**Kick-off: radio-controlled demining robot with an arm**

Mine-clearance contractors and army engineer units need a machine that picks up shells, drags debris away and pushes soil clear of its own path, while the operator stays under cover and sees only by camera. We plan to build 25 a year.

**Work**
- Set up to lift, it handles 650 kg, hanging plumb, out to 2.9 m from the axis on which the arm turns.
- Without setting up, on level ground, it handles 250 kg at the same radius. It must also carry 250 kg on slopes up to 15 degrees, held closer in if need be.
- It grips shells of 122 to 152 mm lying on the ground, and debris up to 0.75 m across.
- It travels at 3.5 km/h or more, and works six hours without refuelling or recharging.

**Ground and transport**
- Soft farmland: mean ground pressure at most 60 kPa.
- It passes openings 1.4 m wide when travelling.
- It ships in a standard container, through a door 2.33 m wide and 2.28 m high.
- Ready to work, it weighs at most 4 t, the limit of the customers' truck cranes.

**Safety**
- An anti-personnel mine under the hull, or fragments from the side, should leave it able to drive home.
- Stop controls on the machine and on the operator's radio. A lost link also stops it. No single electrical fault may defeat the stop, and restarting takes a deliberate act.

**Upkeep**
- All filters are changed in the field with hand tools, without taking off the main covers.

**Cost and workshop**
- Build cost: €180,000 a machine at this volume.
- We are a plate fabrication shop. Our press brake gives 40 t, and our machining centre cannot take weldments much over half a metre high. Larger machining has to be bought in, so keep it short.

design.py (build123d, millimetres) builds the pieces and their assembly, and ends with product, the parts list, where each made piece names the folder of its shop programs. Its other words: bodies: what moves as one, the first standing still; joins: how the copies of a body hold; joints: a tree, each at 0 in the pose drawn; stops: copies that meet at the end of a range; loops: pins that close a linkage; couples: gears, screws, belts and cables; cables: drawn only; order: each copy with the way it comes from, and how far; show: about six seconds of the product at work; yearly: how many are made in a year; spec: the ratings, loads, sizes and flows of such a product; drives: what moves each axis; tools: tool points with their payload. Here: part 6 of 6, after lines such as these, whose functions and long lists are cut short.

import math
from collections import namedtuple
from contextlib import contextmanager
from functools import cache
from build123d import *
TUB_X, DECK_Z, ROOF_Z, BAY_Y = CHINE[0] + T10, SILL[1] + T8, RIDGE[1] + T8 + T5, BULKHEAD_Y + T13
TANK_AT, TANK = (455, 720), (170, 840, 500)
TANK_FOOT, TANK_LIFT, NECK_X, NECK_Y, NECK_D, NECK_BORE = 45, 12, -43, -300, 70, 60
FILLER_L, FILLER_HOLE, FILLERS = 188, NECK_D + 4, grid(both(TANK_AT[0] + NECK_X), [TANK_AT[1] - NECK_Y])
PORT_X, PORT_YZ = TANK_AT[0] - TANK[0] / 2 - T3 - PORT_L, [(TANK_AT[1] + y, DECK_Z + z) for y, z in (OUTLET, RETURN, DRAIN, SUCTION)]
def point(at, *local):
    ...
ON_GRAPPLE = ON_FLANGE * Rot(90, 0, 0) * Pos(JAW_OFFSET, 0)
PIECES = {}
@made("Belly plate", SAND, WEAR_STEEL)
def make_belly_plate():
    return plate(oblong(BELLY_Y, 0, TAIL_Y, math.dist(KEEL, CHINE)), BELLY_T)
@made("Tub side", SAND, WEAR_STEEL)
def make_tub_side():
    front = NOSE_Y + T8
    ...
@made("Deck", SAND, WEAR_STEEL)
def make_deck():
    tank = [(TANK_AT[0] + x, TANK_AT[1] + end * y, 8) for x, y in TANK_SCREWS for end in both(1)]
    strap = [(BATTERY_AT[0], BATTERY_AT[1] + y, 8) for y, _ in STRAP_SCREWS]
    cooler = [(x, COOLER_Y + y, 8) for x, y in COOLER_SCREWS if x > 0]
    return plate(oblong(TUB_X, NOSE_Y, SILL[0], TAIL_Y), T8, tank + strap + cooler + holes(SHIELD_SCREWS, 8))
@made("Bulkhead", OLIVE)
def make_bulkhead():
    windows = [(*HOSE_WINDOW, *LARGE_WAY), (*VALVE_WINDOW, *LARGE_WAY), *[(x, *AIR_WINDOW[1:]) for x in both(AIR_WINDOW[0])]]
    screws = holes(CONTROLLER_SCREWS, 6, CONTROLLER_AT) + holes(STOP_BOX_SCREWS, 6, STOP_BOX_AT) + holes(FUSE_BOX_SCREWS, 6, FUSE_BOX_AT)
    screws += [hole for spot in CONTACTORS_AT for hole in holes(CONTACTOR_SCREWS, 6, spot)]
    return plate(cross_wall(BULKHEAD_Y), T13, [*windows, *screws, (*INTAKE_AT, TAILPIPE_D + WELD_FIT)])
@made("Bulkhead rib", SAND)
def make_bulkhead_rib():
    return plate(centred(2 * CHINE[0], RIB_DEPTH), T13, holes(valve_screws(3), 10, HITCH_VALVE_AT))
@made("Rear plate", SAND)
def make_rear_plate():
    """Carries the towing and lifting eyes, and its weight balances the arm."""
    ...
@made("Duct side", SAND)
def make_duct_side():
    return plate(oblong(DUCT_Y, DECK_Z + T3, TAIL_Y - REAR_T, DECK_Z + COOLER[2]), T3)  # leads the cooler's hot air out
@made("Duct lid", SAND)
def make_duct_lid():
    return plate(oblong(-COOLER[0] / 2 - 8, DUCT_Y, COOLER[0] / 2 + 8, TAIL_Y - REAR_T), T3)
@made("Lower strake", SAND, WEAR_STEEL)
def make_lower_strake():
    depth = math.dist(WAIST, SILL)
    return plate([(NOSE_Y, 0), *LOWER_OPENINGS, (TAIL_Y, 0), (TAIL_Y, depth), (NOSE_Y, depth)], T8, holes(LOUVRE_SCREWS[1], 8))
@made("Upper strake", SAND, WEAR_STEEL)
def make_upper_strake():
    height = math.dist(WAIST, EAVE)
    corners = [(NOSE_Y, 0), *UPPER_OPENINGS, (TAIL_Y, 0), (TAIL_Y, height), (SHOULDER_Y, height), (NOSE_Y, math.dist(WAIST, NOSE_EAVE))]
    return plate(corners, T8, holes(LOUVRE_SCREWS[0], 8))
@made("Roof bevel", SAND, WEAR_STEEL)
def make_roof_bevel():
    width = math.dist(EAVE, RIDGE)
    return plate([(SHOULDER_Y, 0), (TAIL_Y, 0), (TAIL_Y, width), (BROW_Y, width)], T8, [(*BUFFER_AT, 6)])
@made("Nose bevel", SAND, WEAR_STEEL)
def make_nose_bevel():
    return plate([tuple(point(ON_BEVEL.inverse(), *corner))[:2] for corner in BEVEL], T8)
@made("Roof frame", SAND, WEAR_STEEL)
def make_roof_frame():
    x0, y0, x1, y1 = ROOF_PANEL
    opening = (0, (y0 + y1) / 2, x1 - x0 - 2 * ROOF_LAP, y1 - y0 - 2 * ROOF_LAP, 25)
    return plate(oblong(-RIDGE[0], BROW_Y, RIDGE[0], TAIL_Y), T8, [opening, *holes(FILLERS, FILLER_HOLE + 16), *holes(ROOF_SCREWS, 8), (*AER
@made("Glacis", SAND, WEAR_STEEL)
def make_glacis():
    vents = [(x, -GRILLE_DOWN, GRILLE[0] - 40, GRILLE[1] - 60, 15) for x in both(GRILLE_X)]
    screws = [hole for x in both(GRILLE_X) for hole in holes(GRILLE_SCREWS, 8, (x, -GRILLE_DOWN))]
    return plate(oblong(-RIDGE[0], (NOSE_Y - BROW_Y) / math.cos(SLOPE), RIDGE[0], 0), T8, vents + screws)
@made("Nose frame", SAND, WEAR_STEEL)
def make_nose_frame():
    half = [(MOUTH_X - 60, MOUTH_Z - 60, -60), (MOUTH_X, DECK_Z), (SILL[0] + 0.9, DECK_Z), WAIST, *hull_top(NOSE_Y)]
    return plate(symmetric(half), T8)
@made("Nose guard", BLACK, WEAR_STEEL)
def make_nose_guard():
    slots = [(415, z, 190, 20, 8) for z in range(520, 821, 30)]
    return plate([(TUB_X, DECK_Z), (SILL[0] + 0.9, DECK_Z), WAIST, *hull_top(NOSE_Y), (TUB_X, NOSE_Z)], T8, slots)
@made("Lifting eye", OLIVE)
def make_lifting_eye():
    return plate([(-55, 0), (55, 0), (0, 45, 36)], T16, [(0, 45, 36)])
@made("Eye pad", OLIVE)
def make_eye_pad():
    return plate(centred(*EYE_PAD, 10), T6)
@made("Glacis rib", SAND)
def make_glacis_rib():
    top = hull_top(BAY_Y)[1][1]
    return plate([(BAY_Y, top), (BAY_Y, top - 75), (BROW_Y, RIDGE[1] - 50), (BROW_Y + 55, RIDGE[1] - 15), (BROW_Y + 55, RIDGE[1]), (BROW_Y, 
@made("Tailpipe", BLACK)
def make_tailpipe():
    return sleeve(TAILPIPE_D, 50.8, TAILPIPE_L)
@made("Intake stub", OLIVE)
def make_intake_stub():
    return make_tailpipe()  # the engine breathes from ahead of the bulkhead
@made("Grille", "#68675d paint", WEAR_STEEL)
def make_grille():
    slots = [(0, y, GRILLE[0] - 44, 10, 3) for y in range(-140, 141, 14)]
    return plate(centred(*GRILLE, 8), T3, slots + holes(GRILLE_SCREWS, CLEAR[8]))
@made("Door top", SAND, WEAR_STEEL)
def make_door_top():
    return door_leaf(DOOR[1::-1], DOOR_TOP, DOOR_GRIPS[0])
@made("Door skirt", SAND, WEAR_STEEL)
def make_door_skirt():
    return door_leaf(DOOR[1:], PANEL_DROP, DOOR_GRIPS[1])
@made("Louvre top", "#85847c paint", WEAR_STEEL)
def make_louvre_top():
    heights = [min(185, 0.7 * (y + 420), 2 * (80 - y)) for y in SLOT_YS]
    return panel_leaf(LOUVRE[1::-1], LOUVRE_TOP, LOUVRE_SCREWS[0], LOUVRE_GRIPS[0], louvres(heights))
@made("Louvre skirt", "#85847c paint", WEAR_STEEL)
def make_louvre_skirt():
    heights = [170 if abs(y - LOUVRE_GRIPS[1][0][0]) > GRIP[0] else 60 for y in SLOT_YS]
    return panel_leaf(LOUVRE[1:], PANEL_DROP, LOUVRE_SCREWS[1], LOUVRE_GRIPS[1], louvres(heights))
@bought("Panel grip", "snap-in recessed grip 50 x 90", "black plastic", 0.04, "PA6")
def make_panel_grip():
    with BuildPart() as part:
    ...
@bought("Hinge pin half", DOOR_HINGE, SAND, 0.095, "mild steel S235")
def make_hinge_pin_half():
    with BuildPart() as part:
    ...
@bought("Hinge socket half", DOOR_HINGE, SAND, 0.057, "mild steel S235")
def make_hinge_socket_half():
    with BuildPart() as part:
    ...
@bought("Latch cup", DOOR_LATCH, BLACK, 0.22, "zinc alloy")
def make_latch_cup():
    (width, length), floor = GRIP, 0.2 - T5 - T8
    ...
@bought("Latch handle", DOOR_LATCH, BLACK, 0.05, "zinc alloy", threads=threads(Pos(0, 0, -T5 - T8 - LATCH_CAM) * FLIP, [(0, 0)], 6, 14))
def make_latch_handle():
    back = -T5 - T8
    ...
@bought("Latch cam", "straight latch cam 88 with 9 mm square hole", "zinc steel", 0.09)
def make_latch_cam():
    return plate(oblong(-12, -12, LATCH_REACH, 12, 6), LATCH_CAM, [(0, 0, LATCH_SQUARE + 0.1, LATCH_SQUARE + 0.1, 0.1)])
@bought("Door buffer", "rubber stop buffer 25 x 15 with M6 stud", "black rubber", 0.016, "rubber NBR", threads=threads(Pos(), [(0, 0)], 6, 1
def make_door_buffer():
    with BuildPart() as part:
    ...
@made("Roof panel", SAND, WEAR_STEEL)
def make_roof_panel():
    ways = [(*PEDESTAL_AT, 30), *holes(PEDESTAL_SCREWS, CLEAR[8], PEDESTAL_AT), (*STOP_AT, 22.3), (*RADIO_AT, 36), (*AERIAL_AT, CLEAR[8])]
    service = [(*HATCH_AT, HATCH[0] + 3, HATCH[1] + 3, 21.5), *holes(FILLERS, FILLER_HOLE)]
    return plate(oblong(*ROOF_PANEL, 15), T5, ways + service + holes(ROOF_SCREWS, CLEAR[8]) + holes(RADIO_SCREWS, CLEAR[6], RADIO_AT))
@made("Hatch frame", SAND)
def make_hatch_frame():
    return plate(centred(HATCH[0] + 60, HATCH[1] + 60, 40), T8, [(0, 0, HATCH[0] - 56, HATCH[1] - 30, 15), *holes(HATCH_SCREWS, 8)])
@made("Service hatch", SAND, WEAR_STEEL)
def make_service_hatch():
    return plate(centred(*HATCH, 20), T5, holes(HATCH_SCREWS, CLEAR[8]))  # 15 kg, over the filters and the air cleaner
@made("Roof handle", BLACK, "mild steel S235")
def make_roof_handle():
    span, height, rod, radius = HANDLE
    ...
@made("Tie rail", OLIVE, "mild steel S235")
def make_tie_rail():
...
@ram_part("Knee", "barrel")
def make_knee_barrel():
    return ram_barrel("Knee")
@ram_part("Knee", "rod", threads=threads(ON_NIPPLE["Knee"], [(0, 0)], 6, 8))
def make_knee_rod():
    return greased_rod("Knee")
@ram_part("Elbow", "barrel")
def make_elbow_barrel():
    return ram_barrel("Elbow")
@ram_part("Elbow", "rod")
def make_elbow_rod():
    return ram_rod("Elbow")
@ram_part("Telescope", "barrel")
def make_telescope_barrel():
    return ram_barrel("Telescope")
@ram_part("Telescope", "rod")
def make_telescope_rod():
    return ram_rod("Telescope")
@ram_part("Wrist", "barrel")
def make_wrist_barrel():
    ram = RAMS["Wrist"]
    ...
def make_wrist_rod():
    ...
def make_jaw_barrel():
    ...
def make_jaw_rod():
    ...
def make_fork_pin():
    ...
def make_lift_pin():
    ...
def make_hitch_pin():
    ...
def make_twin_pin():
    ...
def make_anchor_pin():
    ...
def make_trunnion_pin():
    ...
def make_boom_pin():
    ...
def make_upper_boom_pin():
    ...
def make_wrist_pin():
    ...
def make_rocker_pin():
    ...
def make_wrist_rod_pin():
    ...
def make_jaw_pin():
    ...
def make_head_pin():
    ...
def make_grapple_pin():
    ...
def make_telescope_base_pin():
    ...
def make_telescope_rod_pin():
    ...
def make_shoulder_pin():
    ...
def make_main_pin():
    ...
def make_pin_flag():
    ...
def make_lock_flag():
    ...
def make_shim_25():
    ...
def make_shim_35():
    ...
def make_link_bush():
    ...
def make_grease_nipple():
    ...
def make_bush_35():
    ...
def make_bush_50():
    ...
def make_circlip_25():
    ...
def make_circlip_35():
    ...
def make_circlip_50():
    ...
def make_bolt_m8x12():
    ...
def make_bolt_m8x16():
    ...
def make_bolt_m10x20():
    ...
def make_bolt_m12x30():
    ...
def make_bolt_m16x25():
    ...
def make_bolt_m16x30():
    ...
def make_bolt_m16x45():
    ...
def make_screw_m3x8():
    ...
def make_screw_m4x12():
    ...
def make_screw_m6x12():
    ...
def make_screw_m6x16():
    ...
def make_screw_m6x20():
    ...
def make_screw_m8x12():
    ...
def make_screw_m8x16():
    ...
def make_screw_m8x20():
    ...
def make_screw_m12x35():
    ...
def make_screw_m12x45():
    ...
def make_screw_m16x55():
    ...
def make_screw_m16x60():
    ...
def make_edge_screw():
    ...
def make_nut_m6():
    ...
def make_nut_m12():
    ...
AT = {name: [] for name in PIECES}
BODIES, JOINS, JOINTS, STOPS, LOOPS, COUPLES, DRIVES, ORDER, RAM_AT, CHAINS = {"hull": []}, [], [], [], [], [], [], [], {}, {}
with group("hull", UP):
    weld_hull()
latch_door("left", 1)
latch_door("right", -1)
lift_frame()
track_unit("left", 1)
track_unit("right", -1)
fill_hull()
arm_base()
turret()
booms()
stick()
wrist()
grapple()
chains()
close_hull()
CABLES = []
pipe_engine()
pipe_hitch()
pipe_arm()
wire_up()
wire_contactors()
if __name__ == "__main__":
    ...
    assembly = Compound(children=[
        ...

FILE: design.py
        *[at * make_wrist_rod() for at in AT["Wrist rod"]],  # Wrist rod
        *[at * make_jaw_barrel() for at in AT["Jaw barrel"]],  # Jaw barrel
        *[at * make_jaw_rod() for at in AT["Jaw rod"]],  # Jaw rod
        *[at * make_fork_pin() for at in AT["Fork pin"]],  # Fork pin
        *[at * make_lift_pin() for at in AT["Lift pin"]],  # Lift pin
        *[at * make_hitch_pin() for at in AT["Hitch pin"]],  # Hitch pin
        *[at * make_twin_pin() for at in AT["Twin pin"]],  # Twin pin
        *[at * make_anchor_pin() for at in AT["Anchor pin"]],  # Anchor pin
        *[at * make_trunnion_pin() for at in AT["Trunnion pin"]],  # Trunnion pin
        *[at * make_boom_pin() for at in AT["Boom pin"]],  # Boom pin
        *[at * make_upper_boom_pin() for at in AT["Upper boom pin"]],  # Upper boom pin
        *[at * make_wrist_pin() for at in AT["Wrist pin"]],  # Wrist pin
        *[at * make_rocker_pin() for at in AT["Rocker pin"]],  # Rocker pin
        *[at * make_wrist_rod_pin() for at in AT["Wrist rod pin"]],  # Wrist rod pin
        *[at * make_jaw_pin() for at in AT["Jaw pin"]],  # Jaw pin
        *[at * make_head_pin() for at in AT["Head pin"]],  # Head pin
        *[at * make_grapple_pin() for at in AT["Grapple pin"]],  # Grapple pin
        *[at * make_telescope_base_pin() for at in AT["Telescope base pin"]],  # Telescope base pin
        *[at * make_telescope_rod_pin() for at in AT["Telescope rod pin"]],  # Telescope rod pin
        *[at * make_shoulder_pin() for at in AT["Shoulder pin"]],  # Shoulder pin
        *[at * make_main_pin() for at in AT["Main pin"]],  # Main pin
        *[at * make_pin_flag() for at in AT["Pin flag"]],  # Pin flag
        *[at * make_lock_flag() for at in AT["Lock flag"]],  # Lock flag
        *[at * make_shim_25() for at in AT["Shim 25"]],  # Shim 25
        *[at * make_shim_35() for at in AT["Shim 35"]],  # Shim 35
        *[at * make_link_bush() for at in AT["Link bush"]],  # Link bush
        *[at * make_grease_nipple() for at in AT["Grease nipple"]],  # Grease nipple
        *[at * make_bush_35() for at in AT["Bush 35"]],  # Bush 35
        *[at * make_bush_50() for at in AT["Bush 50"]],  # Bush 50
        *[at * make_circlip_25() for at in AT["Circlip 25"]],  # Circlip 25
        *[at * make_circlip_35() for at in AT["Circlip 35"]],  # Circlip 35
        *[at * make_circlip_50() for at in AT["Circlip 50"]],  # Circlip 50
        *[at * make_bolt_m8x12() for at in AT["Bolt M8x12"]],  # Bolt M8x12
        *[at * make_bolt_m8x16() for at in AT["Bolt M8x16"]],  # Bolt M8x16
        *[at * make_bolt_m10x20() for at in AT["Bolt M10x20"]],  # Bolt M10x20
        *[at * make_bolt_m12x30() for at in AT["Bolt M12x30"]],  # Bolt M12x30
        *[at * make_bolt_m16x25() for at in AT["Bolt M16x25"]],  # Bolt M16x25
        *[at * make_bolt_m16x30() for at in AT["Bolt M16x30"]],  # Bolt M16x30
        *[at * make_bolt_m16x45() for at in AT["Bolt M16x45"]],  # Bolt M16x45
        *[at * make_screw_m3x8() for at in AT["Screw M3x8"]],  # Screw M3x8
        *[at * make_screw_m4x12() for at in AT["Screw M4x12"]],  # Screw M4x12
        *[at * make_screw_m6x12() for at in AT["Screw M6x12"]],  # Screw M6x12
        *[at * make_screw_m6x16() for at in AT["Screw M6x16"]],  # Screw M6x16
        *[at * make_screw_m6x20() for at in AT["Screw M6x20"]],  # Screw M6x20
        *[at * make_screw_m8x12() for at in AT["Screw M8x12"]],  # Screw M8x12
        *[at * make_screw_m8x16() for at in AT["Screw M8x16"]],  # Screw M8x16
        *[at * make_screw_m8x20() for at in AT["Screw M8x20"]],  # Screw M8x20
        *[at * make_screw_m12x35() for at in AT["Screw M12x35"]],  # Screw M12x35
        *[at * make_screw_m12x45() for at in AT["Screw M12x45"]],  # Screw M12x45
        *[at * make_screw_m16x55() for at in AT["Screw M16x55"]],  # Screw M16x55
        *[at * make_screw_m16x60() for at in AT["Screw M16x60"]],  # Screw M16x60
        *[at * make_edge_screw() for at in AT["Edge screw"]],  # Edge screw
        *[at * make_nut_m6() for at in AT["Nut M6"]],  # Nut M6
        *[at * make_nut_m12() for at in AT["Nut M12"]],  # Nut M12
    ])

product = {
    "name": "Tracked demining robot with telescopic arm and grapple",
    "yearly": 25,

    "pieces": PIECES,
    "bodies": BODIES,
    # Welds are MAG seams. Screws in tapped holes are set in thread locker, which no join here names
    "joins": JOINS,
    # Each range is the joint's own: the operator, by sight, keeps the tool off the blade and the ground.
    "joints": JOINTS,
    "stops": STOPS,
    "loops": LOOPS,
    "couples": COUPLES,
    # Cylinders are rated as the arm stands. At the upper ends of their ranges shoulder, knee and elbow still lift with 20.7, 21.8 and 13.9 kN m.
    "drives": DRIVES,
    # Load chart: 650 kg with the tool plumb and blade and stabilisers down, out to 2.9 m from the slewing axis; every joint lifts it at 180 bar, and the wrist within its reliefs, to the end of its range.
    # It is 250 kg with the tool stretched out, and on the tracks alone with the tool plumb: on level ground these tip at 330 kg at 2.9 m, with no fuel.
    # On slopes, to 15 degrees, the 250 kg are carried within 1.5 m. One figure stands for the chart
    "tools": [{"on": "Grapple side-1", "at": point(ON_GRAPPLE, 0, -520), "payload_kg": 650}],
    # Supply rails
    #   Battery: two 12 V 70 Ah batteries in series, through the 250 A main fuse and the isolator; the starter takes 200 A on 50 mm2 leads.
    #   The 28 V 55 A alternator charges them through an 80 A fuse of its own, ahead of the isolator: opening that stops a running machine, and dumps no load.
    #   Feed: 24 V, from the starter's stud through the fuse box's 20 A fuse and W1 to the stop board, which clamps surges.
    #   Logic: 24 V, 6.3 A fuse on the stop board, for controller (W4), radio, cameras and lamp.
    #   Safety: 12 V from the stop board's converter, 0.1 A for the coils of its force-guided relays.
    #   Drive: 24 V, 12 A at most, from a 20 A fuse of its own (W25) through two 50 A contactors in series (W26) to the controller's output stages and the valves (W3).
    #   The stop board's relays in series work one contactor behind a 1 A fuse (W27), and the other (W28) with the engine's run line (W2) behind 2 A.
    #   Oil: two closed loops of 70 L/min at 250 bar for the tracks; one open circuit of 90 L/min at 180 bar, cut off at 250, for all else.
    #   The open circuit returns through cooler and filter to a drop pipe behind the tank's baffle; with no spool open, 40 L/min take that way through the unloading valve.
    #   The travel motors drain into the travel pump's case. Each pump's case has its own DN25 hose and drop pipe, and stays under 0.5 bar.
    #   The controller shares the engine's 55 kW between the three pumps.
    # Loads and inputs
    #   Stop: two channels, each with a contact of the stop button (W5) and one of the radio (W6) on leads of their own. A stop or a lost link stays latched
    #   until the operator works the radio's start contact (W24). The state of each channel: controller inputs, W23.
    #   The contactors' mirror contacts lie in the start loop (W29, W30).
    #   Travel pumps, and the valve whose hoses release the motors' spring brakes: 0.8 A a coil, controller PWM outputs, W9 and W10. Work pump's flow control: W11.
    #   Engine, starter and belt-driven fan: the engine's own control unit, CAN, W12. Speed pickups: W13, W15. Fuel and oil level: W14, W16.
    #   Lift and tilt: hitch valve's module, drive rail and CAN, W17. Slew and stabilisers: base valve's module, W18.
    #   Shoulder to jaws: arm valve's module, both rails, CAN and video, W19. Load-holding valves are worked by oil.
    #   Radio: W7. Roof camera with its two servo motors: W8. Stick camera: W20. Warning lamp: W21. Tool camera: W22.
    "cables": CABLES,
    "order": ORDER,
    "show": [
        {"move": {"left track": 180, "right track": 180, "camera pan": 30}, "seconds": 1},
        {"move": {"lift": -15, "tilt rod": -5, "left stabiliser": 81, "right stabiliser": 81, "left foot": 17, "right foot": 17, "camera pan": 0, "camera tilt": -20}, "seconds": 1},
        {"move": {"shoulder": -14, "knee": 10, "elbow": 25, "telescope": 190, "wrist": -25, "rotator": 90, "jaws": 55}, "seconds": 1.5},
        {"move": {"jaws": 0}, "seconds": 0.7},
        {"move": {"shoulder": 5, "slew": 40, "telescope": 0, "rotator": 0, "camera pan": 30}, "seconds": 1.5},
    ],
    "spec": {
        "grams": 3200000,
        "volts": 24,
        "flows": [{"of": "diesel", "bar": 0.05, "in": [PORT_X + 5, *PORT_YZ[1]], "out": [PORT_X + 5, *PORT_YZ[0]], "bore": 8},  # through the vented tanks
                  {"of": "oil", "bar": 0.05, "in": [*FILLERS[0], DECK_Z + TANK_LIFT + TANK[2] + 30], "out": [-PORT_X - 5, *PORT_YZ[3]], "bore": 42}],
    },
}
